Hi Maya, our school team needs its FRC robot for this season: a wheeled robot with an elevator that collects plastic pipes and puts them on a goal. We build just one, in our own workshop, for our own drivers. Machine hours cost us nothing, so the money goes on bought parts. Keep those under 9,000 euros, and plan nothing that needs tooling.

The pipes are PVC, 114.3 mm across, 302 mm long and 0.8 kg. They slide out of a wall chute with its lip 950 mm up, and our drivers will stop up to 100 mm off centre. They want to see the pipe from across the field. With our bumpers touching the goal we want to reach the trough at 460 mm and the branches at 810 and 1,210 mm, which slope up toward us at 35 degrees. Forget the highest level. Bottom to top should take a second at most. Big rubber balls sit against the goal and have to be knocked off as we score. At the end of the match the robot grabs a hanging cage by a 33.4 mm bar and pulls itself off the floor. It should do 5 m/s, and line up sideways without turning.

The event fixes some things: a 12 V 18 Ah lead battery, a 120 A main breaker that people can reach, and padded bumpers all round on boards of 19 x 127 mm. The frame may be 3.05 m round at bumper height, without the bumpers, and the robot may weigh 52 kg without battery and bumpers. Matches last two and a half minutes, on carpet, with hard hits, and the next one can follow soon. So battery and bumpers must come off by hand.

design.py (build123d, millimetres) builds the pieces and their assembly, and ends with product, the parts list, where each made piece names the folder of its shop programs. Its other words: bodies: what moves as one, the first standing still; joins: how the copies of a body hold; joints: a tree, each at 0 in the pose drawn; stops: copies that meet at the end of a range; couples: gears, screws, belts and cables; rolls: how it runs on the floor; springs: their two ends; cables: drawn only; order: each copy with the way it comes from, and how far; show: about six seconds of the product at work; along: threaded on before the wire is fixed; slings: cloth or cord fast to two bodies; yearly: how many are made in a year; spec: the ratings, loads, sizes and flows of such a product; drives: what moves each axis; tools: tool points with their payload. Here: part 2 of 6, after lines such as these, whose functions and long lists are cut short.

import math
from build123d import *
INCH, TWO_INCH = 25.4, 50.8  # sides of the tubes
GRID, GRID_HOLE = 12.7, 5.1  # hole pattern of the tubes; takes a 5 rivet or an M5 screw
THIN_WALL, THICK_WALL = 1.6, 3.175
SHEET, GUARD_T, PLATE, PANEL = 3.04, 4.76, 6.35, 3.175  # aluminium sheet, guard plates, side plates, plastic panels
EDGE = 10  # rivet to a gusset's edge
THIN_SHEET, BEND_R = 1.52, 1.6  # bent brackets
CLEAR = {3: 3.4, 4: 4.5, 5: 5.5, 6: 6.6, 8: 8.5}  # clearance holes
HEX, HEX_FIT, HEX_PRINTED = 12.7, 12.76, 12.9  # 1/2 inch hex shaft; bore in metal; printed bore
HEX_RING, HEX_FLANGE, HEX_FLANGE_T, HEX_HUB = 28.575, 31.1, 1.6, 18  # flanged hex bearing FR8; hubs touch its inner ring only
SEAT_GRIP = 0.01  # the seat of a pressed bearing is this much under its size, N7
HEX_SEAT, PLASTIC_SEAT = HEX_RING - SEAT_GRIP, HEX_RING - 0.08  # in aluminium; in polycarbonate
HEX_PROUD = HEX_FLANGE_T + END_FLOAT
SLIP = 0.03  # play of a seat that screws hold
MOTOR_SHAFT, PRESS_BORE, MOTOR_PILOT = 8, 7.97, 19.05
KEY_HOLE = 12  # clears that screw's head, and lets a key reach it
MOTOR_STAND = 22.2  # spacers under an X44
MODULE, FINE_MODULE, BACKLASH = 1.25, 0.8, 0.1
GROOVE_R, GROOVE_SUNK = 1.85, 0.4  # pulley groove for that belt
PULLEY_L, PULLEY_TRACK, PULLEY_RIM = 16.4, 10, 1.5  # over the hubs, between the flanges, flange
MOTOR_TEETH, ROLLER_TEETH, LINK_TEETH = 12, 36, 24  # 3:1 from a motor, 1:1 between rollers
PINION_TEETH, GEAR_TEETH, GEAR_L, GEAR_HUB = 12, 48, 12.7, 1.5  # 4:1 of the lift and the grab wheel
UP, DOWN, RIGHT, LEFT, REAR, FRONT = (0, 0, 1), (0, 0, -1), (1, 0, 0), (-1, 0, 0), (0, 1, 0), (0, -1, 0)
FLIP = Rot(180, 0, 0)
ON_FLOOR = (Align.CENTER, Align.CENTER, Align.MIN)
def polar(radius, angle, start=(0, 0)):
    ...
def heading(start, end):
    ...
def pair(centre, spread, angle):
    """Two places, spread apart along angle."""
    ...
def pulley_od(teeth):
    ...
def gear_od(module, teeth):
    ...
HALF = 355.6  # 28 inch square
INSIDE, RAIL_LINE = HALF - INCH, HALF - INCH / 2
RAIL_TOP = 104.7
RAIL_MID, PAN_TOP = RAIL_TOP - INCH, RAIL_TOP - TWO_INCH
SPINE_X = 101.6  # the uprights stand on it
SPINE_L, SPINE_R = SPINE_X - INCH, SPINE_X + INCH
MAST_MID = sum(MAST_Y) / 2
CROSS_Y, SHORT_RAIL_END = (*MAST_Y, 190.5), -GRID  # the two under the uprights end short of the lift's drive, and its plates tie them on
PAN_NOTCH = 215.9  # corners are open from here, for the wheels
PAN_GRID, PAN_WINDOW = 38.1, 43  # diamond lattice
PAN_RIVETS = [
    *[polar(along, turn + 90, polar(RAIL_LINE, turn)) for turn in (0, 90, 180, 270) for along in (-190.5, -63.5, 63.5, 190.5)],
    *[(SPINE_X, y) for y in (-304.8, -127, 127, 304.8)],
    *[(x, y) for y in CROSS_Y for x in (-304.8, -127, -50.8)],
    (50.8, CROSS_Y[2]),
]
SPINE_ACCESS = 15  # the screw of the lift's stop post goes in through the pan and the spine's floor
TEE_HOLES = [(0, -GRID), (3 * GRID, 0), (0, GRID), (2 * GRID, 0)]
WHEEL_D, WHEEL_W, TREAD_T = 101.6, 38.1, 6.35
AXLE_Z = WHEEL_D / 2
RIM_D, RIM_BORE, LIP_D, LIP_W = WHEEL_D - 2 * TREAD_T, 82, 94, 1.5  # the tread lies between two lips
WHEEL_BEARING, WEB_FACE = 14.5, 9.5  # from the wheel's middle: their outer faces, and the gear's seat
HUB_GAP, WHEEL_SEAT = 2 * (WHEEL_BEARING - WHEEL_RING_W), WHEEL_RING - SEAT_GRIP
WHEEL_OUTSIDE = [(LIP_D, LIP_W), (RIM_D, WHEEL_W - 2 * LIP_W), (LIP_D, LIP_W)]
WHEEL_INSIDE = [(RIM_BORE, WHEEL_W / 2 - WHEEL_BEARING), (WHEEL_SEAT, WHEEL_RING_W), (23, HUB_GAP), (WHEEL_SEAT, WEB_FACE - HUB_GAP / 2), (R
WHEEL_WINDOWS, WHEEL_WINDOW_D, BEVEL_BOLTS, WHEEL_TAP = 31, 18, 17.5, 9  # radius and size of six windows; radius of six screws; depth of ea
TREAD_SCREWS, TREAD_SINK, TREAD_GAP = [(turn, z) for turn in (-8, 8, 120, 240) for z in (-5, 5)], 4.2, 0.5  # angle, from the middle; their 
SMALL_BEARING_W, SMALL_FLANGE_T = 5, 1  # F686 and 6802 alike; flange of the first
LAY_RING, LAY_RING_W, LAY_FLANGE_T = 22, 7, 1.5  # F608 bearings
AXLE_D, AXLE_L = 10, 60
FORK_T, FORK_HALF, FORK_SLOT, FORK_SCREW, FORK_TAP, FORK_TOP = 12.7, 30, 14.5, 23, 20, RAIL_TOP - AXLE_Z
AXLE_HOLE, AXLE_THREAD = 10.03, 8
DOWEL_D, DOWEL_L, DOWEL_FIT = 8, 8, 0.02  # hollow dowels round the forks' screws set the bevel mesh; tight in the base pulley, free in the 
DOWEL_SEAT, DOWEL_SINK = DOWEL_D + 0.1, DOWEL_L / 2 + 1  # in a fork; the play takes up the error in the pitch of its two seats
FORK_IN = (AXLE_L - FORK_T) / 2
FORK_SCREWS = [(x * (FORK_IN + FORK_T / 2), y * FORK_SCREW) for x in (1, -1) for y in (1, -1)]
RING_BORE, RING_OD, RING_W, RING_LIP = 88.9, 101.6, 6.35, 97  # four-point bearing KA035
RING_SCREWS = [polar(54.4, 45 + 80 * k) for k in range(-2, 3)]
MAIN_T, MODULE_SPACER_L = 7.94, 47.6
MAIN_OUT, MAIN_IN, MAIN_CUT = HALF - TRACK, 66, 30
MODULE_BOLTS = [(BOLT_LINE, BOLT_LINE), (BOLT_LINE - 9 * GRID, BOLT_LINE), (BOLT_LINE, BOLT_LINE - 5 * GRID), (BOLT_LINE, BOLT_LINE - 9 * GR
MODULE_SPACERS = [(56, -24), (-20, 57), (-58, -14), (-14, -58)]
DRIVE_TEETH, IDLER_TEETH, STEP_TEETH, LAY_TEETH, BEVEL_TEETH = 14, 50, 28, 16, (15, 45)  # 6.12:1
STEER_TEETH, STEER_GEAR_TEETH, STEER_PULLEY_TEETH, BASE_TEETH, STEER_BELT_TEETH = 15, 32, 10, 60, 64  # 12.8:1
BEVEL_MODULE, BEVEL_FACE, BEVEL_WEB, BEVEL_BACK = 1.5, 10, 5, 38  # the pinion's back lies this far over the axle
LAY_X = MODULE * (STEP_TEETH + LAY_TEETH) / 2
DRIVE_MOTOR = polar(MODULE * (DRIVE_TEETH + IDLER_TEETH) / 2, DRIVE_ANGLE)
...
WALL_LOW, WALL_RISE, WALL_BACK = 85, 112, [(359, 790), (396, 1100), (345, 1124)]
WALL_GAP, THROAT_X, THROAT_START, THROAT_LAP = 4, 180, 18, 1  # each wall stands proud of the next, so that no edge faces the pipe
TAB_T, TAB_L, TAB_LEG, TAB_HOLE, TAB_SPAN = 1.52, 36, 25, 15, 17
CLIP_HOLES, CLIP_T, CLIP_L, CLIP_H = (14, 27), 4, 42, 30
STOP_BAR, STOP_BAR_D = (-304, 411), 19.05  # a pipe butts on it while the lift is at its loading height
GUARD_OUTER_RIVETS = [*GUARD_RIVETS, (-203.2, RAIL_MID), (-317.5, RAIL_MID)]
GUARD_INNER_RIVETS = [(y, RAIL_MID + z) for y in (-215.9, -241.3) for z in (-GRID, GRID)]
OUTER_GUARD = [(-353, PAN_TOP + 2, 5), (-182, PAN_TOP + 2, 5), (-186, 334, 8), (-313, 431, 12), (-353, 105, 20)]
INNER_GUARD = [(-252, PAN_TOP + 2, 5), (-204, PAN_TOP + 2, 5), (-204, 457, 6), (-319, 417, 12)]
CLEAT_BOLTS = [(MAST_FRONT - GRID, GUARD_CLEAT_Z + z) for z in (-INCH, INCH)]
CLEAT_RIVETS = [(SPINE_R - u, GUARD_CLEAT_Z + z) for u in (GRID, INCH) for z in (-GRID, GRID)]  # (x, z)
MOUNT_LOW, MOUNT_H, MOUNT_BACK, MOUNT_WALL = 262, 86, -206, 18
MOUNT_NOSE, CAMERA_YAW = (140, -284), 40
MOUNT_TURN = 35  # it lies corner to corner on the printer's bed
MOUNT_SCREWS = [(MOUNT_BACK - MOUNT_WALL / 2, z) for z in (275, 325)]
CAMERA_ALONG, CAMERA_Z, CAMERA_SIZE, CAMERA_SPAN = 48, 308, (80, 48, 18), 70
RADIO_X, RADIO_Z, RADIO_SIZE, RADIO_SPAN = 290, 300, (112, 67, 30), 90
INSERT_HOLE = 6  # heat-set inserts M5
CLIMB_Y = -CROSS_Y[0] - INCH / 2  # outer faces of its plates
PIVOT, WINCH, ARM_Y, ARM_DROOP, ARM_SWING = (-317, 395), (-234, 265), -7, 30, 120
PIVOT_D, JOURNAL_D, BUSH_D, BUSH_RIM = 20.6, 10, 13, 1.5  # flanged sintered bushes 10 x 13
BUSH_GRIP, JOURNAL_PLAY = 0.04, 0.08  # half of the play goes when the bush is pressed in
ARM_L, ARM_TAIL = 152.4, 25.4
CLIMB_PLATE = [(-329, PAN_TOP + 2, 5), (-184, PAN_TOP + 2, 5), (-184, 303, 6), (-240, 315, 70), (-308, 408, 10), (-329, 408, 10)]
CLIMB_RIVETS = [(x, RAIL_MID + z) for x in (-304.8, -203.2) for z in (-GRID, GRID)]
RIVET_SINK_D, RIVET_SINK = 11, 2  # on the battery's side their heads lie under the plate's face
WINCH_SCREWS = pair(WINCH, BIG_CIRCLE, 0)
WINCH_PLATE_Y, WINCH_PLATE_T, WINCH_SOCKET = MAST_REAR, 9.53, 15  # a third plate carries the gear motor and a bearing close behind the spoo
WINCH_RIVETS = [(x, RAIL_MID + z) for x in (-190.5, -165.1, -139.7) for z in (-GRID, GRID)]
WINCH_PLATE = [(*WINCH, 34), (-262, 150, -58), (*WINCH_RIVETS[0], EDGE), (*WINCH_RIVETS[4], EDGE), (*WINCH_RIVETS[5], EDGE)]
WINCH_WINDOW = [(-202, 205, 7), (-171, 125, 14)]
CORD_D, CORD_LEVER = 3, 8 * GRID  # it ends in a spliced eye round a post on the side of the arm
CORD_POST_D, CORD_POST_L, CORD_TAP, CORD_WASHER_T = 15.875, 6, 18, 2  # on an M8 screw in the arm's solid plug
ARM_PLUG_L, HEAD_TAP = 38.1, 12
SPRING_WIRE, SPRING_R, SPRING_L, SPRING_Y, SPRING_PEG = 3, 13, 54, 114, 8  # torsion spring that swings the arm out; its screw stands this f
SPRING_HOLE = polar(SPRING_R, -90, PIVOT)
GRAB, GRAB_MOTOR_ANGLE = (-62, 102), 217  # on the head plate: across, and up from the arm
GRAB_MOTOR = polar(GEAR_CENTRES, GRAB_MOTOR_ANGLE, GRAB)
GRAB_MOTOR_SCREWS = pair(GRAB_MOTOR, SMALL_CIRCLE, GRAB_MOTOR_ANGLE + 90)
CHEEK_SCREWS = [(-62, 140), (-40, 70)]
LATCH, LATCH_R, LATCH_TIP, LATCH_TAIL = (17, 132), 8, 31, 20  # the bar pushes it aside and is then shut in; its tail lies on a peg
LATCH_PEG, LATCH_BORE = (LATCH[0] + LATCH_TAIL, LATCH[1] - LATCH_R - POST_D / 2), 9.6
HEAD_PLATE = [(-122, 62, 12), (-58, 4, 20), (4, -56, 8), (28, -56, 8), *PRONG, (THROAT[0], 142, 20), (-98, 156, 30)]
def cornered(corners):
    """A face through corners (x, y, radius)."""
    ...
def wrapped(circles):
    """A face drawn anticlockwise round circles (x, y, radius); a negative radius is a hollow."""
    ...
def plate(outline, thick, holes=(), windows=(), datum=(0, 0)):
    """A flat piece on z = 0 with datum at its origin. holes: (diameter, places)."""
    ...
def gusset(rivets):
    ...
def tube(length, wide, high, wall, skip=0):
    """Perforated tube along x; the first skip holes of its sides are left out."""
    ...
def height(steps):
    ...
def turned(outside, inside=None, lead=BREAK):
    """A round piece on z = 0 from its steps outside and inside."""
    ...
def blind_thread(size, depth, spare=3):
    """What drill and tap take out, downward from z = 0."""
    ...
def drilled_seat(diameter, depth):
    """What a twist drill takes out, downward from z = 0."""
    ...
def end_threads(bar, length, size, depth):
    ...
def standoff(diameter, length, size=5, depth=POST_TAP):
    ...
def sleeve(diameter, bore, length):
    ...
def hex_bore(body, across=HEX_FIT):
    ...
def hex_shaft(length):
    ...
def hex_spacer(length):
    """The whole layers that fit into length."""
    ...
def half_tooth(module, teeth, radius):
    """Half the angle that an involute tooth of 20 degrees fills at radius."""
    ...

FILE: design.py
def spur(blank, module, teeth, z, width):
    """Cuts the tooth gaps into blank, from z up; a tooth points along x."""
    root, tip = module * (teeth / 2 - 1.25), module * (teeth / 2 + 1.2)
    start = max(root, module * teeth / 2 * math.cos(math.radians(20)))
    radii = [start + (tip - start) * share**1.5 for share in (0, 0.25, 0.5, 0.75, 1)]
    low = [polar(r, half_tooth(module, teeth, r)) for r in radii]
    high = [polar(r, 360 / teeth - half_tooth(module, teeth, r)) for r in radii]
    feet = [polar(root, heading((0, 0), flank[0])) for flank in (low, high)]
    with BuildSketch() as gap:
        with BuildLine():
            for flank, foot in zip((low, high), feet):
                Spline(*flank)
                if start > root:
                    Line(foot, flank[0])
            ThreePointArc(low[-1], polar(tip, 180 / teeth), high[-1])
            ThreePointArc(feet[0], polar(root, 180 / teeth), feet[1])
        make_face()
    with BuildPart() as gear:
        add(blank)
        with BuildSketch(Plane.XY.offset(z)):
            with PolarLocations(0, teeth):
                add(gap.sketch)
        extrude(amount=width, mode=Mode.SUBTRACT)
    return gear.part


def grooved(blank, teeth, z, width):
    """Cuts the belt grooves into blank, from z up; a groove lies on x."""
    with BuildPart() as pulley:
        add(blank)
        with BuildSketch(Plane.XY.offset(z)):
            with PolarLocations(pulley_od(teeth) / 2 - GROOVE_SUNK, teeth):
                Circle(GROOVE_R)
        extrude(amount=width, mode=Mode.SUBTRACT)
    return pulley.part


def roller_pulley(teeth):
    hub, flange = (HEX_HUB, (PULLEY_L - PULLEY_TRACK) / 2 - PULLEY_RIM), (pulley_od(teeth) + 7, PULLEY_RIM)
    blank = turned([hub, flange, (pulley_od(teeth), PULLEY_TRACK), flange, hub])
    return hex_bore(grooved(blank, teeth, (PULLEY_L - PULLEY_TRACK) / 2, PULLEY_TRACK), HEX_PRINTED)


def angle_bar(leg, wall, length, holes_x=(), holes_y=(), sink=0, leg_y=None):
    """Angle along z, centred, its heel on the axis. holes: (diameter, from the heel, z) in the leg along x and in the leg along y."""
    with BuildPart() as part:
        with BuildSketch():
            Polygon((0, 0), (leg, 0), (leg, wall), (wall, wall), (wall, leg_y or leg), (0, leg_y or leg), align=None)
        extrude(amount=length / 2, both=True)
        places = [(d, Plane((u, 0, z), z_dir=FRONT)) for d, u, z in holes_x] + [(d, Plane((0, u, z), z_dir=LEFT)) for d, u, z in holes_y]
        for diameter, place in places:
            with Locations(place):
                if sink:
                    CounterSinkHole(diameter / 2, sink / 2, wall, 90)
                else:
                    Hole(diameter / 2, wall)
    return part.part


def folded(path, thick, radii, width):
    """Sheet along x from 0 to width. path: corners (y, z) of one face, the sheet lying to its left; radii: inside each bend."""
    points = [Vector(*at) for at in path]
    ways = [(b - a).normalized() for a, b in zip(points, points[1:])]
    lefts = [Vector(-way.Y, way.X) for way in ways]
    near, far = [(points[0], 0)], [(points[0] + lefts[0] * thick, 0)]
    for k, radius in enumerate(radii):
        turns_left = ways[k].cross(ways[k + 1]).Z > 0
        near.append((points[k + 1], radius + thick * turns_left))
        far.append((points[k + 1] + (lefts[k] + lefts[k + 1]) * (thick / (1 + lefts[k].dot(lefts[k + 1]))), radius + thick * (not turns_left)))
    corners = [*near, (points[-1], 0), (points[-1] + lefts[-1] * thick, 0), *far[::-1]]
    with BuildPart(mode=Mode.PRIVATE) as part:
        with BuildSketch(Plane.YZ):
            add(cornered([(at.X, at.Y, radius) for at, radius in corners]))
        extrude(amount=width, dir=RIGHT)
    return part.part


# ---- Frame
def make_rail():
    return tube(HALF + INSIDE, INCH, TWO_INCH, THICK_WALL)


def make_spine():
    with BuildPart() as part:
        add(tube(2 * INSIDE, TWO_INCH, TWO_INCH, THICK_WALL))
        with Locations(Pos(INSIDE + MAST_MID, 0, -INCH) * FLIP):
            Hole(SPINE_ACCESS / 2, THICK_WALL)
        with Locations((INSIDE + MAST_MID, 0, INCH)):
            Hole(CLEAR[8] / 2, THICK_WALL)
    return part.part


def make_cross_rail():
    return tube(INSIDE + SPINE_L, INCH, TWO_INCH, THICK_WALL)


def make_short_cross_rail():
    return tube(INSIDE + SHORT_RAIL_END, INCH, TWO_INCH, THICK_WALL)


def make_tee_gusset():
    return plate(wrapped([(*at, EDGE) for at in TEE_HOLES[:3]]), SHEET, [(GRID_HOLE, TEE_HOLES)])


def make_belly_pan():
    quarter = [(HALF, PAN_NOTCH, 4), (PAN_NOTCH, PAN_NOTCH, 6), (PAN_NOTCH, HALF, 4)]
    outline = [(*polar(math.hypot(x, y), heading((0, 0), (x, y)) + turn), r) for turn in (0, 90, 180, 270) for x, y, r in quarter]
    holes = [(GRID_HOLE, PAN_RIVETS), (CLEAR[4], UNIT_SCREWS), (CLEAR[5], PAN_POSTS), (SPINE_ACCESS, [(SPINE_X, MAST_MID)])]
    slots = [pair(at, STRAP_SLOT[1] - STRAP_SLOT[0], 90) for at in STRAP_SLOTS]
    taken, reach = [at for places in [places for _, places in holes] + slots for at in places], PAN_WINDOW / math.sqrt(2)
    lattice = [(i * PAN_GRID, j * PAN_GRID) for i in range(-7, 8) for j in range(-7, 8) if (i + j) % 2 == 0]
    free = [(x, y) for x, y in lattice if min(abs(x), abs(y)) < PAN_NOTCH - reach - EDGE and all(abs(x - u) + abs(y - v) > reach + 1.2 * EDGE for u, v in taken)]
    windows = [cornered([(*polar(reach, turn, at), 4) for turn in (0, 90, 180, 270)]) for at in free]
    return plate(cornered(outline), SHEET, holes, windows + [wrapped([(*end, STRAP_SLOT[0] / 2) for end in ends]) for ends in slots])


def make_deck_post():
    return standoff(POST_D, DECK_Z - PAN_TOP)


def make_front_deck():
    return plate(cornered(FRONT_DECK), PANEL, [(CLEAR[5], FRONT_POSTS)], datum=FRONT_POSTS[0])


def make_left_deck():
    return plate(cornered(LEFT_DECK), PANEL, [(CLEAR[5], LEFT_POSTS)], datum=LEFT_POSTS[0])


def make_rear_deck():
    return plate(cornered(REAR_DECK), PANEL, [(CLEAR[5], REAR_POSTS)], datum=REAR_POSTS[0])


def make_right_deck():
    return plate(cornered(RIGHT_DECK), PANEL, [(CLEAR[5], RIGHT_POSTS)], datum=RIGHT_POSTS[0])


# ---- Swerve module
def make_main_plate():
    """Lies underside down, where the steering bearing goes in."""
    outline = cornered([(MAIN_OUT, MAIN_OUT, 6), (-MAIN_IN, MAIN_OUT, 6), (-MAIN_IN, -MAIN_CUT, 12), (-MAIN_CUT, -MAIN_IN, 12), (MAIN_OUT, -MAIN_IN, 6)])
    with BuildPart() as part:
        add(plate(outline, MAIN_T, [(RING_LIP, [(0, 0)]), (STEER_RING - SEAT_GRIP, [STEER_SHAFT]), (GRID_HOLE, MODULE_BOLTS), (5, RING_SCREWS + MODULE_SPACERS)]))
        Cylinder((RING_OD + SLIP) / 2, RING_W, align=ON_FLOOR, mode=Mode.SUBTRACT)
    return part.part


def make_motor_plate():
    ears = [(*at, 6.5) for at in MODULE_SPACERS]
    outline = wrapped([ears[0], ears[1], (*DRIVE_MOTOR, 29.5), ears[2], ears[3], (*STEER_MOTOR, 29.5)])
    holes = [(CLEAR[5], MODULE_SPACERS + MOTOR_SCREWS), (MOTOR_PILOT + 0.15, [DRIVE_MOTOR, STEER_MOTOR, (0, 0)]), (STEER_RING - SEAT_GRIP, [STEER_SHAFT]), (3, pair((0, 0), ENCODER_SPAN, 45))]
    return plate(outline, PLATE, holes)


def make_module_spacer():
    return sleeve(POST_D, 5.2, MODULE_SPACER_L)


def make_base_pulley():
    with BuildPart() as part:
        add(grooved(turned(BASE_OUTSIDE, BASE_INSIDE), BASE_TEETH, BASE_T - GROOVE_L, GROOVE_L))
        with Locations((LAY_X, 0, BASE_T)):
            Hole((LAY_RING - SEAT_GRIP) / 2, BASE_T)
        with Locations(*[(x, y, BASE_T) for x, y in FORK_SCREWS]):
            CounterBoreHole(CLEAR[6] / 2, SINK_D / 2, FORK_SINK, BASE_T)
        with Locations(*[Pos(*at) * FLIP for at in FORK_SCREWS]):
            Hole((DOWEL_D - DOWEL_FIT) / 2, DOWEL_L / 2)
        with Locations(FLIP):
            CounterBoreHole(CLEAR[6] / 2, SINK_D / 2, FORK_SINK, BASE_T)  # the column's screw
    return part.part


def make_centre_column():
    with BuildPart() as part:
        add(turned(COLUMN))
        with Locations(FLIP):
            add(blind_thread(6, COLUMN_TAP), mode=Mode.SUBTRACT)
        with Locations((0, 0, height(COLUMN))):
            Hole(MAGNET_D / 2 + 0.05, MAGNET_L)
    return part.part


def make_step_gear():
    return spur(turned(STEP_OUTSIDE, STEP_INSIDE), MODULE, STEP_TEETH, 0, GEAR_W)


def make_idler_gear():
    return spur(turned([(gear_od(MODULE, IDLER_TEETH), IDLER_W)], IDLER_INSIDE), MODULE, IDLER_TEETH, 0, IDLER_W)


def make_lay_shaft():
    with BuildPart() as part:
        add(spur(turned(LAY_SHAFT), MODULE, LAY_TEETH, height(LAY_SHAFT) - GEAR_W, GEAR_W))
        with Locations(FLIP):
            add(blind_thread(4, LAY_TAP), mode=Mode.SUBTRACT)
    return part.part


def make_pinion_spacer():
    return sleeve(10.5, 8.1, RAIL_TOP - LAY_FLANGE_T - AXLE_Z - BEVEL_BACK)


def make_lay_spacer():
    return sleeve(10.5, 8.1, BASE_T - 2 * (LAY_RING_W - LAY_FLANGE_T))


def make_idler_spacer():
    return sleeve(COLUMN_HEAD, COLUMN_D + 0.1, IDLER_L - 2 * SMALL_BEARING_W)


def make_steering_spindle():
    return turned(STEER_SPINDLE)


def make_steering_gear():
    return spur(turned([(gear_od(FINE_MODULE, STEER_GEAR_TEETH), STEER_GEAR_W)], [(MOTOR_SHAFT, STEER_GEAR_W)]), FINE_MODULE, STEER_GEAR_TEETH, 0, STEER_GEAR_W)


def fork(axle_hole):
    side = [(FORK_SLOT, 19, 5), (FORK_SLOT, FORK_TOP, 0), (FORK_HALF, FORK_TOP, 0), (FORK_HALF, 28, 20), (10, -14, 12)]  # the slot takes the bevel pinion
    with BuildPart() as part:
        add(plate(cornered([*side[::-1], *[(-x, y, r) for x, y, r in side]]), FORK_T, [(axle_hole, [(0, 0)])]))
        with Locations(*[Plane((x, FORK_TOP, FORK_T / 2), z_dir=REAR) for x in (-FORK_SCREW, FORK_SCREW)]):
            add(blind_thread(6, FORK_TAP), mode=Mode.SUBTRACT)
            add(drilled_seat(DOWEL_SEAT, DOWEL_SINK), mode=Mode.SUBTRACT)
    return part.part


def make_plain_fork():
    return fork(AXLE_HOLE)


def make_tapped_fork():
    return fork(AXLE_THREAD)


def tread_places(radius):
    """About a wheel that stands on z = 0, pointing out."""
    return [Location(Plane((*polar(radius, turn), WHEEL_W / 2 + z), z_dir=(*polar(1, turn), 0))) for turn, z in TREAD_SCREWS]


def make_wheel():
    with BuildPart() as part:
        add(turned(WHEEL_OUTSIDE, WHEEL_INSIDE))
        with PolarLocations(WHEEL_WINDOWS, 6, 30):
            Hole(WHEEL_WINDOW_D / 2)
        with Locations(*[(*polar(BEVEL_BOLTS, 60 * k), WHEEL_W / 2 + WEB_FACE) for k in range(6)], *tread_places(RIM_D / 2)):
            add(blind_thread(4, WHEEL_TAP), mode=Mode.SUBTRACT)
    return part.part


def make_wheel_spacer():
    return sleeve(12.7, AXLE_D + 0.1, FORK_IN - WHEEL_BEARING)


def make_hub_spacer():
    return sleeve(12.7, AXLE_D + 0.1, HUB_GAP)


# ---- Bumpers. Boards, foam and cloth run along x; the boards lie flat on z = 0, foam and cloth are drawn with the board's back on y = 0 and the foam toward +y
def board(start, end, mounts, pilots):
    half = BOARD_H / 2
    outline = cornered([(start, -half, 0), (end, -half, 0), (end, half, 0), (start, half, 0)])
    lift = MOUNT_Z - BUMPER_MID
    return plate(outline, BOARD_T, [(TEE_NUT_HOLE, [(x, z * lift) for x, z in mounts]), (2.8, [(x, z * CORNER_SCREW[1]) for x in pilots for z in (1, -1)])])


def make_side_board():
    pilot = BOARD_OUT + ANGLE_T - CORNER_SCREW[0]
    return board(-BOARD_OUT, BOARD_OUT, [(-SIDE_MOUNT, 1), (SIDE_MOUNT, 1)], (-pilot, pilot))


def make_end_board():
    """Drilled above and below the middle, so that one board serves left and right."""
    return board(SEAM + CLOTH_T, BOARD_IN, [(END_MOUNT, 1), (END_MOUNT, -1)], (BOARD_OUT + ANGLE_T - CORNER_SCREW[0] - GRID / 2,))


def mitre_at(y, inset):
    return BOARD_IN - inset + min(max(y, 0), BOARD_T + FOAM_T)


def mitred(body, both, inset=0):
    """Cuts body at 45 degrees where the bumper turns its corner."""
    edge = [(mitre_at(y, inset), y) for y in (BOARD_H, BOARD_T + FOAM_T, 0, -BOARD_T)]
    with BuildPart() as part:
        add(body)
        with BuildSketch():
            for way in (1, -1)[: 1 + both]:
                Polygon(*[(way * x, y) for x, y in [*edge, (2 * HALF, -BOARD_T), (2 * HALF, BOARD_H)]][::way], align=None)
        extrude(amount=BOARD_H, both=True, mode=Mode.SUBTRACT)
    return part.part


def foam(start):
    with BuildPart() as block:
        with BuildSketch(Plane.YZ.offset(start)):
            with Locations((BOARD_T + FOAM_T / 2, 0)):
                RectangleRounded(FOAM_T, CLOTH_H, FOAM_R)
        extrude(amount=BOARD_OUT + FOAM_T - start)
    return mitred(block.part, start < 0)


def make_side_foam():
    return foam(-BOARD_OUT - FOAM_T)


def make_end_foam():
    return foam(SEAM + CLOTH_T)


CLOTH_PATH = [(0, CLOTH_H / 2 - CLOTH_WRAP), (0, CLOTH_H / 2), (BOARD_T + FOAM_T, CLOTH_H / 2), (BOARD_T + FOAM_T, -CLOTH_H / 2), (0, -CLOTH_H / 2), (0, CLOTH_WRAP - CLOTH_H / 2)]
CLOTH_RADII = [CLOTH_R, FOAM_R, FOAM_R, CLOTH_R]


def cloth(start, mounts):
    with BuildPart() as wrap:
        with Locations((start, 0)):
            add(folded(CLOTH_PATH, CLOTH_T, CLOTH_RADII, BOARD_OUT + FOAM_T + CLOTH_T - start))
        with Locations(*[Plane((x, 0, z * (MOUNT_Z - BUMPER_MID)), z_dir=REAR) for x, z in mounts]):
            Hole(TEE_NUT_HOLE / 2, 2 * CLOTH_T)
    return mitred(wrap.part, start < 0, MITRE_GAP)


def make_side_cloth():
    return cloth(-BOARD_OUT - FOAM_T - CLOTH_T, [(-SIDE_MOUNT, 1), (SIDE_MOUNT, 1)])


def make_end_cloth():
    return cloth(SEAM + CLOTH_T, [(END_MOUNT, 1), (END_MOUNT, -1)])


def make_end_patch():
    half, out = CLOTH_H / 2 + CLOTH_T, BOARD_T + FOAM_T + CLOTH_T
    return plate(cornered([(-CLOTH_T, -half, CLOTH_R), (out, -half, FOAM_R), (out, half, FOAM_R), (-CLOTH_T, half, CLOTH_R)]), CLOTH_T)


def packer(length, thick):
    with BuildPart() as part:
        Box(length, thick, PACKER_H)
    return part.part


def make_packer():
    return packer(PACKER_L, PACKER_T)


def make_packer_pad():
    return packer(PAD_L, PAD_T)


def make_corner_angle():
    holes = [[(CLEAR[4], CORNER_SCREW[0] + shift, z * CORNER_SCREW[1]) for z in (1, -1)] for shift in (0, GRID / 2)]
    return angle_bar(TWO_INCH, ANGLE_T, CORNER_H, *holes, sink=CORNER_SINK)


def make_bumper_bracket():
    return angle_bar(ANGLE_LEG, ANGLE_T, ANGLE_LEG + 8, [(GRID_HOLE, BUMPER_IN - RAIL_LINE, z) for z in (-GRID, GRID)], [(CLEAR[6], MOUNT_Z - RAIL_TOP, 0)])


# ---- Lift
def make_upright():
    return tube(MAST_L, TWO_INCH, INCH, THIN_WALL)


def make_top_tube():
    return tube(MAST_REAR - MAST_FRONT, INCH, TWO_INCH, THIN_WALL)


def make_brace():
    return tube(BRACE_L, INCH, INCH, THIN_WALL)


def plug(axial, across, side=False, length=PLUG_L):
    """Fills a tube's end, its top face flush at z = length. Tapped M5 along the tube and through its wide walls."""
    with BuildPart() as part:
        with BuildSketch():
            RectangleRounded(PLUG_W, PLUG_T, 2)
        extrude(amount=length)
        for x in axial:
            with Locations((x, 0)):
                Hole(2.5)
        with Locations(*[Plane((x, 0, length - GRID), z_dir=FRONT) for x in across]):
            Hole(2.5, PLUG_T)
        if side:
            with Locations(Plane((PLUG_W / 2, 0, length - GRID), z_dir=RIGHT)):
                add(blind_thread(*PLUG_TAP), mode=Mode.SUBTRACT)
    return part.part


def make_upright_plug():
    return plug([0], [-GRID, GRID], side=True)


def make_end_plug():
    return plug([-GRID, GRID], [0])


def make_front_gusset():
    return plate(cornered(FRONT_GUSSET), PLATE, [(HEX_SEAT, [TOP_SHAFT]), (GRID_HOLE, TOP_SCREWS + TOP_RIVETS + BRACE_HEAD_RIVETS)], datum=TOP_SHAFT)

def make_rear_gusset():
    return plate(cornered(REAR_GUSSET), PLATE, [(HEX_SEAT, [TOP_SHAFT]), (GRID_HOLE, TOP_SCREWS + TOP_RIVETS)], datum=TOP_SHAFT)


def make_top_plate():
    """Its slanted edge overhangs the carriage and stops it."""
    outline = cornered([(TOP_LEFT, 0, 3), (SPINE_R, 0, 3), (SPINE_R, INCH, 3), (TOP_LEFT + INCH, CAP_REACH, 6), (TOP_LEFT, CAP_REACH, 3)])
    return plate(outline, GUARD_T, [(GRID_HOLE, [(SPINE_X, GRID), *[(TOP_TUBE_X, y) for y in CAP_RIVETS]])], datum=(SPINE_X, 0))


def make_foot_gusset():
    return plate(cornered(FOOT_GUSSET), PLATE, [(HEX_SEAT, [FOOT_SHAFT]), (GRID_HOLE, FOOT_RIVETS + FOOT_RAIL_RIVETS)], datum=FOOT_SHAFT)


def make_gearbox_plate():
    holes = [(HEX_SEAT, [FOOT_SHAFT]), (GRID_HOLE, FOOT_RIVETS + FOOT_RAIL_RIVETS), (MOTOR_PILOT + 0.15, LIFT_MOTORS), (CLEAR[5], [*LIFT_MOTOR_SCREWS, HOME_SENSOR])]
    return plate(cornered(GEARBOX_PLATE), PLATE, holes, datum=FOOT_SHAFT)


LIFT_SHAFT_L = MAST_REAR - MAST_FRONT + 2 * (PLATE + HEX_PROUD)
GEAR_OUTSIDE = [(HEX_HUB, GEAR_HUB), (gear_od(MODULE, GEAR_TEETH), GEAR_L - 2 * GEAR_HUB), (HEX_HUB, GEAR_HUB)]


def make_lift_shaft():
    return hex_shaft(LIFT_SHAFT_L)


def make_hex_gear():
    return hex_bore(spur(turned(GEAR_OUTSIDE), MODULE, GEAR_TEETH, GEAR_HUB, GEAR_L - 2 * GEAR_HUB))


def make_outer_spacer():
    return hex_spacer(OUTER_SPACER)


def make_middle_spacer():
    return hex_spacer(CHAIN_SPREAD - SPROCKET_L)


def make_gear_spacer():
    return hex_spacer(OUTER_SPACER - GEAR_L)


def make_guard_cleat():
    rivets, bolts = [(GRID_HOLE, SPINE_R - x, z - GUARD_CLEAT_Z) for x, z in CLEAT_RIVETS], [(CLEAR[5], MAST_FRONT - y, z - GUARD_CLEAT_Z) for y, z in CLEAT_BOLTS]
    return angle_bar(ANGLE_LEG, ANGLE_T, GUARD_CLEAT_L, rivets, bolts)


LAMP_DROP = LAMP_Z - LAMP_RIVETS[0][1]  # the rivets lie this far under its shelf
LAMP_PATH = [(LAMP_OUT + LAMP_BRACKET_W / 2, 0), (0, 0), (0, -LAMP_DROP - EDGE)]


def make_lamp_bracket():
    with BuildPart() as part:
        with Locations((-LAMP_BRACKET_W / 2 - 3, 0)):
            add(folded(LAMP_PATH, THIN_SHEET, [BEND_R], LAMP_BRACKET_W + 6))
        with Locations((0, LAMP_OUT)):
            Hole(LAMP_HOLE / 2)
        with Locations(*[Plane((x, 0, -LAMP_DROP), z_dir=FRONT) for x in (-GRID, GRID)]):
            Hole(GRID_HOLE / 2, THIN_SHEET)
    return part.part


# ---- Carriage
def make_carriage_beam():
    return tube(CARRIAGE_W, TWO_INCH, TWO_INCH, THICK_WALL)


def make_carriage_post():
    return tube(CARRIAGE_POST_L, CARRIAGE_POST_W, INCH, THIN_WALL)


def make_bearing_block():
    wide, back = ROLLER_OUT + 7, BLOCK_BOLT + 8
    right = [(NOSE, NOSE_TIP, 1), (NOSE, EAR, 3.4), (wide, EAR, 1), (wide, EAR_BACK, 2), (INCH, EAR_BACK, 5), (INCH - 4, back, 4)]
    with BuildPart() as part:
        add(plate(cornered(right + [(-x, y, r) for x, y, r in right[::-1]]), BLOCK_T))
        with Locations(*[Pos(x, BLOCK_BOLT) * FLIP for x in (-GRID, GRID)]):
            CounterBoreHole(CLEAR[5] / 2, BLOCK_SINK_D / 2, BLOCK_SINK, BLOCK_T)
        with Locations(*[Plane((x, EAR, BLOCK_T / 2), z_dir=FRONT) for x in (-ROLLER_OUT, ROLLER_OUT)], Plane((0, ROLLER_IN, BLOCK_T / 2), z_dir=LEFT)):
            Cylinder(3, 40, mode=Mode.SUBTRACT)  # M6 through ears and nose
    return part.part


def make_roller_spacer():
    return sleeve(POST_D, 6.1, ROLLER_STAND)


def make_chain_plate():
    """Its tongue carries the moving end of the energy chain."""
    left, right, top = MAST_MID - CARRIAGE_W / 2, MAST_MID + CARRIAGE_W / 2, TRACK_CENTRE[1] + TRACK_END_L
    tongue = [(TRACK_Y + 14, CARRIAGE_TOP, 6), (TRACK_Y + 14, top, 5), (TRACK_Y - 14, top, 5), (TRACK_Y - 14, CARRIAGE_TOP, 2)]
    outline = cornered([(left, CARRIAGE_Z, 5), (right, CARRIAGE_Z, 5), (right, CARRIAGE_TOP, 5), *tongue, (left, CARRIAGE_TOP, 5)])
    return plate(outline, PLATE, [(5, ANCHOR_SCREWS + TRACK_SCREWS), (CLEAR[5], CARRIAGE_BOLTS), (GRID_HOLE, CARRIAGE_RIVETS)], datum=(MAST_MID, CARRIAGE_Z))


ANCHOR_PINS = [(0, ANCHOR_REACH, ANCHOR_L / 2 + (k - ANCHOR_LINKS / 2) * CHAIN_PITCH) for k in range(ANCHOR_LINKS + 1)]
ANCHOR_HOLES = [(ANCHOR_SCREW, 0, (ANCHOR_L + way * ANCHOR_SPAN) / 2) for way in (-1, 1)]


def anchor_blank():
    outline = [(-ANCHOR_HALF, 0, 0.5), (ANCHOR_FOOT, 0, 0.5), (ANCHOR_FOOT, ANCHOR_T, 0.5), (ANCHOR_HALF, ANCHOR_T, 3.4), (ANCHOR_HALF, ANCHOR_NOSE, 1), (-ANCHOR_HALF, ANCHOR_NOSE, 1)]
    return plate(cornered(outline), ANCHOR_L)


def make_chain_anchor():
    with BuildPart() as part:
        add(anchor_blank())
        with Locations((0, ANCHOR_NOSE)):
            Box(ANCHOR_SLOT, 2 * ANCHOR_SLOT_DEEP, ANCHOR_L, align=ON_FLOOR, mode=Mode.SUBTRACT)
        with Locations(*[Plane(at, z_dir=LEFT) for at in ANCHOR_PINS]):
            Hole(ANCHOR_PIN / 2)
        with Locations(*[Plane(at, z_dir=FRONT) for at in ANCHOR_HOLES]):
            Hole(CLEAR[5] / 2, ANCHOR_T)
    return part.part


def make_carrier_plate():
    return plate(cornered(CARRIER_PLATE), PLATE, [(CLEAR[5], CARRIAGE_BOLTS + FLOOR_SCREWS), (GRID_HOLE, CARRIAGE_POST_RIVETS)], [wrapped(CARRIER_WINDOW)], datum=CARRIAGE_BOLTS[0])


# ---- Scorer and horn
def make_inner_plate():
    holes = [(HEX_SEAT, [LOWER, UPPER]), (CLEAR[5], [BAND_POST, *SCORER_STANDOFFS, *FLOOR_SCREWS, *SCORER_MOTOR_SCREWS]), (KEY_HOLE, [SCORER_MOTOR]), (LEADS_HOLE, [MOTOR_LEADS]), (BEAM_WINDOW, BEAM_SENSORS), (CLEAR[3], BEAM_SCREWS)]
    return plate(cornered(SCORER_PLATE), PLATE, holes, [cornered(window) for window in SIGHT_WINDOWS], datum=LOWER)


def make_outer_plate():
    holes = [(PLASTIC_SEAT, [UPPER]), (BOSS_SPIGOT, [LOWER]), (CLEAR[5], [BAND_POST, STOP_PEG, *SCORER_STANDOFFS, *FLOOR_SCREWS])]
    return plate(cornered(SCORER_PLATE), PLATE, holes, datum=LOWER)


def make_scorer_standoff():
    return standoff(STANDOFF_D, CHANNEL_W, depth=LONG_TAP)


def make_scorer_floor():
    half, (start, end) = CHANNEL_W / 2 - 0.3, FLOOR_SPAN
    screws = [(x * (CHANNEL_W - BLOCK_SIDE) / 2, along) for x in (-1, 1) for along in FLOOR_BLOCKS]
    return plate(cornered([(-half, start, 3), (half, start, 3), (half, end, 3), (-half, end, 3)]), PANEL, [(CLEAR[4], screws)])


def make_floor_block():
    with BuildPart() as part:
        Box(BLOCK_SIDE, BLOCK_L, BLOCK_SIDE)
        Hole(2)
        with Locations(*[Plane((0, y, 0), z_dir=RIGHT) for y in (-GRID, GRID)]):
            Hole(2.5, BLOCK_SIDE)
    return part.part


def make_motor_spacer():
    return sleeve(7.94, 5.2, MOTOR_STAND)


SHAFT_START = CHANNEL_X - PLATE - HEX_PROUD
UPPER_END, HORN_END = CHANNEL_R + PLATE + HEX_PROUD, HORN_OUTER_X + PLATE + HEX_PROUD


def make_upper_shaft():
    return hex_shaft(UPPER_END - SHAFT_START)


def make_lower_shaft():
    return hex_shaft(HORN_END - SHAFT_START)


def make_horn_shaft():
    return hex_shaft(HORN_END - HORN_WHEEL_X)


def make_roller_pulley():
    return roller_pulley(ROLLER_TEETH)


def make_link_pulley():
    return roller_pulley(LINK_TEETH)


def make_short_spacer():
    return hex_spacer(SHORT_SPACER)


def make_wheel_gap_spacer():
    return hex_spacer(WHEEL_GAP)


def make_end_spacer():
    return hex_spacer(MOTOR_STAND)


def make_boss_spacer():
    return hex_spacer(BOSS_END - PLATE - CHANNEL_R)


def make_horn_wheel_spacer():
    return hex_spacer(HORN_X - HEX_PROUD - HORN_WHEEL_X - WHEEL_L)


def make_horn_pulley_spacer():
    return hex_spacer(HORN_GAP - PULLEY_L)


def make_horn_boss():
    return turned(BOSS, [(HEX_SEAT, height(BOSS))])


def make_thrust_ring():
    return sleeve(BOSS_HEAD, BOSS_JOURNAL, THRUST_T)


def horn_plate(pivot_hole):
    return plate(wrapped(HORN_OUTLINE), PLATE, [(pivot_hole, [LOWER]), (PLASTIC_SEAT, [HORN]), (CLEAR[5], HORN_TIES + FINGER_BOLTS)], datum=LOWER)


def make_inner_horn_plate():
    return horn_plate(BOSS_JOURNAL)


def make_outer_horn_plate():
    return horn_plate(PLASTIC_SEAT)


def make_finger():
    return plate(cornered(FINGER), PLATE, [(CLEAR[5], FINGER_BOLTS)], datum=FINGER_BOLTS[0])


def make_horn_tie():
    return sleeve(POST_D, 5.2, HORN_GAP)


def make_finger_spacer():
    return sleeve(POST_D, 5.2, HORN_GAP - 2 * PLATE)


PEG_L = HORN_OUTER_X - CHANNEL_R


def make_peg():
    return sleeve(PEG_D, 5.2, PEG_L)


# ---- Funnel. A wall's plane is its inner face, with z pointing out of the funnel
RAMP_PLANE = Plane((0, *RAMP), x_dir=RIGHT, z_dir=(0, *polar(1, SLOPE + 90)))
FLOOR_WALL = Plane(RAMP_PLANE.from_local_coords((0, 0, PANEL)), x_dir=RIGHT, z_dir=-RAMP_PLANE.z_dir)
ROOF_WALL = Plane((0, *ROOF_LIP), x_dir=RIGHT, z_dir=(0, *polar(1, heading(ROOF_LIP, ROOF_TOP) + 90)))
RIGHT_WALL = Plane((*WALL_START, RAMP[1]), x_dir=(*polar(1, 90 - WALL_SKEW), 0), z_dir=(*polar(1, -WALL_SKEW), 0))
LEFT_CORNERS = [RAMP_PLANE.from_local_coords((*at, PANEL)) for at in (THROAT_LEFT, FLOOR_LEFT)] + [Vector(MOUTH_LEFT, *ROOF_TOP)]
LEFT_WALL = Plane(LEFT_CORNERS[0], x_dir=LEFT_CORNERS[1] - LEFT_CORNERS[0], z_dir=(LEFT_CORNERS[2] - LEFT_CORNERS[0]).cross(LEFT_CORNERS[1] - LEFT_CORNERS[0]))
THROAT_WALL = Plane((THROAT_X, *RAMP), x_dir=RAMP_PLANE.y_dir, z_dir=LEFT)


def meet(a, b, c):
    """The point that three planes share."""
    turns = [(a, b, c), (b, c, a), (c, a, b)]
    return sum((q.z_dir.cross(r.z_dir) * p.z_dir.dot(p.origin) for p, q, r in turns), Vector()) / a.z_dir.dot(b.z_dir.cross(c.z_dir))


def level(z):
    return Plane.XY.offset(z)


def station(y):
    return Plane((0, y, 0), z_dir=REAR)


def across_ramp(along):
    return Plane(RAMP_PLANE.from_local_coords((0, along, 0)), z_dir=RAMP_PLANE.y_dir)


def tab_bend(a, b):
    return math.degrees(math.acos(a.z_dir.dot(b.z_dir)))


def tab_place(a, b, cut):
    """A tab in the seam of walls a and b: x along the seam, one leg on a toward -y."""
    return Location(Plane(meet(a, b, cut), x_dir=a.z_dir.cross(b.z_dir), z_dir=-a.z_dir))


def tab_rivets(a, b):
    """On the walls' outer faces, pointing out: two on a, then two on b."""
    legs = (Pos(0, -TAB_HOLE), Rot(tab_bend(a, b), 0, 0) * Pos(0, TAB_HOLE))
    return [leg * Pos(x, 0, -PANEL) * FLIP for leg in legs for x in (-TAB_SPAN / 2, TAB_SPAN / 2)]


SEAMS = {
    "Right tab": (ROOF_WALL, RIGHT_WALL, [level(845), level(1095)]),
    "Left tab": (ROOF_WALL, LEFT_WALL, [level(850), level(1085)]),
    "Floor tab": (FLOOR_WALL, LEFT_WALL, [across_ramp(300), across_ramp(345)]),
    "Throat tab": (FLOOR_WALL, THROAT_WALL, [across_ramp(45), across_ramp(110)]),
}
TAB_RIVETS = [((a, a, b, b)[k], tab_place(a, b, cut) * at) for a, b, cuts in SEAMS.values() for cut in cuts for k, at in enumerate(tab_rivets(a, b))]
CLIP_PLACES = [Location(RAMP_PLANE) * Pos(RAIL_LINE, RAMP_START + hole * GRID) for hole in CLIP_HOLES]
CLIP_RIVETS = [meet(RIGHT_WALL, RAMP_PLANE.offset(CLIP_H - EDGE), across_ramp(RAMP_START + hole * GRID + step)) for hole in CLIP_HOLES for step in (-EDGE, EDGE)]


def seen_on(wall, point):
    return tuple(wall.to_local_coords(Vector(point)))[:2]


def wall_panel(wall, corners, extra=()):
    holes = [seen_on(wall, at.position) for on, at in TAB_RIVETS if on is wall] + [seen_on(wall, at) for at in extra]
    return plate(cornered([(*seen_on(wall, at), radius) for at, radius in corners]), PANEL, [(GRID_HOLE, holes)])


def make_funnel_floor():
    return wall_panel(FLOOR_WALL, [(RAMP_PLANE.from_local_coords((x, y, 0)), r) for x, y, r in FUNNEL_FLOOR], [RAMP_PLANE.from_local_coords((*at, 0)) for at in FLOOR_RIVETS])


def make_funnel_roof():
    right, left = RIGHT_WALL.offset(-WALL_GAP), LEFT_WALL.offset(-WALL_GAP)
    return wall_panel(ROOF_WALL, [(meet(ROOF_WALL, side, level(z)), 8) for side, z in ((left, ROOF_LIP[1]), (right, ROOF_LIP[1]), (right, ROOF_TOP[1]), (left, ROOF_TOP[1]))])


def make_left_wall():
    floor, roof, throat = FLOOR_WALL.offset(-WALL_GAP), ROOF_WALL.offset(-WALL_GAP), THROAT_WALL.offset(-THROAT_LAP)
    corners = [meet(LEFT_WALL, throat, RAMP_PLANE.offset(WALL_LOW)), meet(LEFT_WALL, throat, floor), meet(LEFT_WALL, floor, across_ramp(FLOOR_LEFT[1]))]
    corners += [meet(LEFT_WALL, ROOF_WALL.offset(-50), level(ROOF_TOP[1] - 15)), meet(LEFT_WALL, roof, level(ROOF_TOP[1])), meet(LEFT_WALL, roof, level(ROOF_LIP[1]))]
    return wall_panel(LEFT_WALL, [(at, 8) for at in corners])


def make_right_wall():
    foot, low = RAMP_PLANE.offset(PANEL + 2.5), RAMP_PLANE.offset(WALL_LOW)
    corners = [(meet(RIGHT_WALL, foot, station(WALL_START[1])), 4), (meet(RIGHT_WALL, foot, station(WALL_BACK[0][0] - 4)), 10)]
    corners += [(meet(RIGHT_WALL, station(y), level(z)), 20) for y, z in WALL_BACK[1:]]
    corners += [(meet(RIGHT_WALL, ROOF_WALL, level(ROOF_TOP[1])), 6), (meet(RIGHT_WALL, ROOF_WALL, station(WALL_RISE)), 20)]
    corners += [(meet(RIGHT_WALL, low, station(WALL_RISE)), 10), (meet(RIGHT_WALL, low, station(WALL_START[1])), 8)]
    return wall_panel(RIGHT_WALL, corners, CLIP_RIVETS)


def make_throat_wall():
    foot, top = FLOOR_WALL.offset(-0.5), RAMP_PLANE.offset(WALL_LOW)
    seam = LEFT_WALL.offset(WALL_GAP)
    corners = [meet(THROAT_WALL, edge, end) for edge, end in ((foot, across_ramp(THROAT_START)), (foot, seam), (top, seam), (top, station(WALL_START[1])))]
    return wall_panel(THROAT_WALL, [(at, 5) for at in corners])


def tab_path(seam):
    return [(-TAB_LEG, 0), (0, 0), polar(TAB_LEG, tab_bend(*SEAMS[seam][:2]))]


def tab(seam):
    a, b, _ = SEAMS[seam]
    with BuildPart() as part:
        with Locations((-TAB_L / 2, 0)):
            add(folded(tab_path(seam), TAB_T, [BEND_R], TAB_L))
        with Locations(*tab_rivets(a, b)):
            Hole(GRID_HOLE / 2, PANEL + TAB_T)
    return part.part


def make_right_tab():
    return tab("Right tab")


def make_left_tab():
    return tab("Left tab")


def make_floor_tab():
    return tab("Floor tab")


def make_throat_tab():
    return tab("Throat tab")


def wall_clip(which):
    """Sits over the beam's outer corner and holds the right wall from outside."""
    home = CLIP_PLACES[which].inverse()
    wall = Plane(home * Location(RIGHT_WALL)).offset(PANEL)
    ends = [meet(wall, level(z), station(y)) for z in (0, CLIP_H) for y in (-CLIP_L / 2, CLIP_L / 2)]
    with BuildPart() as part:
        for k, y in enumerate((-CLIP_L / 2, CLIP_L / 2)):
            low, high, out = ends[k].X, ends[k + 2].X, INCH / 2 + CLIP_T
            with BuildSketch(Plane.XZ.offset(-y)):
                Polygon((low, 0), (INCH / 2, 0), (INCH / 2, 2 - INCH), (out, 2 - INCH), (out, 0), (max(out, low + CLIP_T + 1), CLIP_T), (low + (high - low) * CLIP_T / CLIP_H + CLIP_T, CLIP_T), (high + CLIP_T, CLIP_H), (high, CLIP_H), align=None)
        loft(ruled=True)
        with Locations(*[Plane((INCH / 2, y, -INCH / 2), z_dir=RIGHT) for y in (-GRID, GRID)], *[Plane((home * Pos(at)).position, z_dir=wall.z_dir) for at in CLIP_RIVETS[2 * which:][:2]]):
            Cylinder(GRID_HOLE / 2, 4 * CLIP_T, mode=Mode.SUBTRACT)
    return part.part


def make_front_clip():
    return wall_clip(0)


def make_rear_clip():
    return wall_clip(1)


def make_funnel_leg():
    return tube(LEG_L, INCH, INCH, THIN_WALL)


def make_funnel_strut():
    return tube(STRUT_L, INCH, INCH, THIN_WALL)


def make_funnel_beam():
    return tube(BEAM_L, INCH, INCH, THIN_WALL)


def make_runner():
    return tube(RUNNER_L, INCH, INCH, THIN_WALL)


def make_back_tube():
    return tube(BACK_TUBE_L, INCH, INCH, THIN_WALL)


def make_bridge_tube():
    return tube(BRIDGE_L, INCH, INCH, THIN_WALL)


def make_bridge_gusset():
    return plate(wrapped([(*BRIDGE_RIVETS[k], EDGE) for k in (0, 1, 3, 4, 2)]), SHEET, [(GRID_HOLE, BRIDGE_RIVETS)], datum=BRIDGE_RIVETS[0])


def make_corner_gusset():
    return plate(wrapped([(*CORNER_RIVETS[k], EDGE) for k in (1, 0, 5, 2)]), SHEET, [(GRID_HOLE, CORNER_RIVETS)], datum=CORNER_RIVETS[0])


def make_funnel_stay():
    bolts, rivets = [(CLEAR[5], y - MAST_REAR, z - STAY_Z) for y, z in STAY_BOLTS], [(GRID_HOLE, SPINE_X - x, z - STAY_Z) for x, z in STAY_RIVETS]
    return angle_bar(STAY_LEG, ANGLE_T, STAY_L, bolts, rivets, leg_y=INCH)


def make_fork_gusset():
    return gusset(FORK_RIVETS)


def make_head_gusset():
    return gusset(HEAD_RIVETS)


def make_shoe_gusset():
    return plate(wrapped(SHOE), GUARD_T, [(GRID_HOLE, SHOE_BOLTS + SHOE_LEG_RIVETS)], datum=SHOE_BOLTS[0])


def make_sponsor_panel():
    left, right, (top, low) = LEG_X[0] - INCH / 2, HALF, [-hole * GRID for hole in SPONSOR_SPAN]
    holes = [(x, -hole * GRID) for x in LEG_X for hole in SPONSOR_HOLES]
    return plate(cornered([(left, low, 6), (right, low, 6), (right, top, 6), (left, top, 6)]), PANEL, [(GRID_HOLE, holes)], datum=(LEG_X[0], 0))


def make_feed_truss():
    holes = [(HEX_SEAT, [FEED]), (GRID_HOLE, KNEE_RIVETS), (CLEAR[5], [FEED_TIE, *FEED_MOTOR_SCREWS]), (MOTOR_PILOT + 0.15, [FEED_MOTOR])]
    return plate(cornered(TRUSS), PLATE, holes, [cornered(window) for window in TRUSS_WINDOWS], datum=FEED)


def make_feed_plate():
    return plate(cornered(FEED_PLATE), PLATE, [(PLASTIC_SEAT, [FEED]), (GRID_HOLE, KNEE_RIVETS), (CLEAR[5], [FEED_TIE, *STAY_BOLTS])], datum=FEED)


def make_feed_tie():
    return standoff(STANDOFF_D, HALF - FEED_LEFT)


FEED_SHAFT_L = HALF - FEED_LEFT + 2 * (PLATE + HEX_PROUD)


def make_feed_shaft():
    return hex_shaft(FEED_SHAFT_L)


def make_left_feed_spacer():
    return hex_spacer(FEED_WHEEL_X - FEED_LEFT)


def make_right_feed_spacer():
    return hex_spacer(HALF - PULLEY_L - FEED_WHEEL_X - 2 * FEED_WHEEL_L)


# ---- Camera guard
GUARD_LEFT = SPINE_R + GUARD_T
CAMERA_FACE = Plane((*polar(CAMERA_ALONG, CAMERA_YAW, MOUNT_NOSE), CAMERA_Z), x_dir=(*polar(1, CAMERA_YAW), 0), z_dir=(*polar(1, CAMERA_YAW - 90), 0))

RADIO_FACE = Plane((RADIO_X, MOUNT_BACK - MOUNT_WALL, RADIO_Z), x_dir=RIGHT, z_dir=FRONT)
CAMERA_SCREWS = [Location(CAMERA_FACE) * Pos(x, 0) for x in (-CAMERA_SPAN / 2, CAMERA_SPAN / 2)]
RADIO_SCREWS = [Location(RADIO_FACE) * Pos(x, 0) for x in (-RADIO_SPAN / 2, RADIO_SPAN / 2)]
MOUNT_INSERTS = [Location(Plane((x, *at), z_dir=way)) for x, way in ((GUARD_LEFT, LEFT), (HALF, RIGHT)) for at in MOUNT_SCREWS]
MOUNT_HOME = Pos(GUARD_LEFT, MOUNT_BACK, MOUNT_LOW) * Rot(0, 0, -MOUNT_TURN)


def make_outer_guard():
    return plate(cornered(OUTER_GUARD), GUARD_T, [(GRID_HOLE, GUARD_OUTER_RIVETS), (CLEAR[5], [STOP_BAR, *MOUNT_SCREWS])], datum=STOP_BAR)


def make_inner_guard():
    return plate(cornered(INNER_GUARD), GUARD_T, [(GRID_HOLE, GUARD_INNER_RIVETS), (CLEAR[5], [STOP_BAR, *MOUNT_SCREWS, *CLEAT_BOLTS])], datum=STOP_BAR)


def make_stop_bar():
    return standoff(STOP_BAR_D, HALF - GUARD_LEFT)


def make_camera_mount():
    home, wall = MOUNT_HOME.inverse(), MOUNT_BACK - MOUNT_WALL
    heel = MOUNT_NOSE[0] + (wall - MOUNT_NOSE[1]) / math.tan(math.radians(CAMERA_YAW))
    plan = [(GUARD_LEFT, MOUNT_BACK, 3), (GUARD_LEFT, MOUNT_NOSE[1], 3), (*MOUNT_NOSE, 6), (heel, wall, 10), (HALF, wall, 3), (HALF, MOUNT_BACK, 3)]
    with BuildPart() as part:
        with BuildSketch():
            add(cornered([(x - GUARD_LEFT, y - MOUNT_BACK, r) for x, y, r in plan]), rotation=MOUNT_TURN)
        extrude(amount=MOUNT_H, dir=UP)
        chamfer(part.edges().filter_by(Plane.XY), 2)
        with Locations(*[home * at for at in MOUNT_INSERTS]):
            Hole(INSERT_HOLE / 2, 13)
        with Locations(*[home * at for at in CAMERA_SCREWS + RADIO_SCREWS]):
            Hole(1.65, 13)  # pilots for tapping screws
    return part.part


# ---- Climber
CLIMB_IN = CLIMB_Y - PLATE
PIVOT_SHAFT = [(JOURNAL_D - JOURNAL_PLAY, PLATE + BUSH_RIM + 0.4), (PIVOT_D, 2 * (CLIMB_IN - BUSH_RIM - 0.2)), (JOURNAL_D - JOURNAL_PLAY, PLATE + BUSH_RIM + 0.4)]
PIVOT_END = height(PIVOT_SHAFT) / 2
WINCH_MOTOR_Y = WINCH_PLATE_Y + WINCH_PLATE_T
WINCH_SHAFT_L = CLIMB_Y + HEX_PROUD + WINCH_MOTOR_Y + WINCH_SOCKET
GRAB_SHAFT_L = WHEEL_L + SHORT_SPACER + 2 * (HEX_PROUD + PLATE) + GEAR_L
ARM_SKIP = 3  # no grid holes beside the pivot


def make_climber_plate():
    holes = [(HEX_SEAT, [WINCH]), (BUSH_D - BUSH_GRIP, [PIVOT]), (SPRING_WIRE + 0.2, [SPRING_HOLE]), (GRID_HOLE, CLIMB_RIVETS + BRACE_FOOT_RIVETS), (CLEAR[5], WINCH_SCREWS)]
    with BuildPart() as part:
        add(plate(cornered(CLIMB_PLATE), PLATE, holes, datum=PIVOT))
        with Locations(*[Pos(x - PIVOT[0], z - PIVOT[1]) * FLIP for x, z in CLIMB_RIVETS]):
            Hole(RIVET_SINK_D / 2, RIVET_SINK)
    return part.part


def make_winch_plate():
    return plate(wrapped(WINCH_PLATE), WINCH_PLATE_T, [(HEX_SEAT, [WINCH]), (GRID_HOLE, WINCH_RIVETS), (CLEAR[5], WINCH_SCREWS)], [wrapped(WINCH_WINDOW)], datum=(WINCH[0], DECK_Z))


def make_pivot_shaft():
    with BuildPart() as part:
        add(end_threads(turned(PIVOT_SHAFT), height(PIVOT_SHAFT), 5, POST_TAP))
        for y, diameter in ((ARM_Y, GRID_HOLE), (SPRING_Y - SPRING_PEG, 5)):  # the arm's bolt; M5 for the spring's screw
            with Locations(Plane((0, 0, PIVOT_END + y), z_dir=RIGHT)):
                Hole(diameter / 2)
    return part.part


def make_climber_arm():
    with BuildPart() as part:
        add(tube(ARM_L, TWO_INCH, INCH, THIN_WALL, skip=ARM_SKIP))
        with Locations(Plane((ARM_TAIL, 0, 0), z_dir=FRONT)):
            Hole(PIVOT_D / 2 + 0.05)
        with Locations(Plane((ARM_TAIL + CORD_LEVER, -INCH, 0), z_dir=FRONT)):
            Hole(CLEAR[8] / 2, THIN_WALL)
    return part.part


CORD_THREAD = (-PLUG_W / 2, 0, ARM_PLUG_L - (ARM_L - ARM_TAIL - CORD_LEVER))


def make_arm_plug():
    with BuildPart() as part:
        add(plug([], [0], length=ARM_PLUG_L))
        with Locations(*[(x, 0, ARM_PLUG_L) for x in (-GRID, GRID)]):
            add(blind_thread(5, HEAD_TAP), mode=Mode.SUBTRACT)
        with Locations(Plane(CORD_THREAD, z_dir=LEFT)):
            add(blind_thread(8, CORD_TAP), mode=Mode.SUBTRACT)
    return part.part


def make_head_plate():
    holes = [(HEX_SEAT, [GRAB]), (CLEAR[5], [(-GRID, 0), (GRID, 0), *GRAB_MOTOR_SCREWS]), (KEY_HOLE, [GRAB_MOTOR]), (5, [*CHEEK_SCREWS, LATCH, LATCH_PEG])]
    return plate(cornered(HEAD_PLATE), PLATE, holes, [wrapped([(15, -42, 6), (15, -22, 6)])])


def make_latch():
    return plate(wrapped([(-LATCH_TIP, 0, LATCH_R), (LATCH_TAIL + 3, 0, LATCH_R)]), PLATE, [(LATCH_BORE, [(0, 0)])])
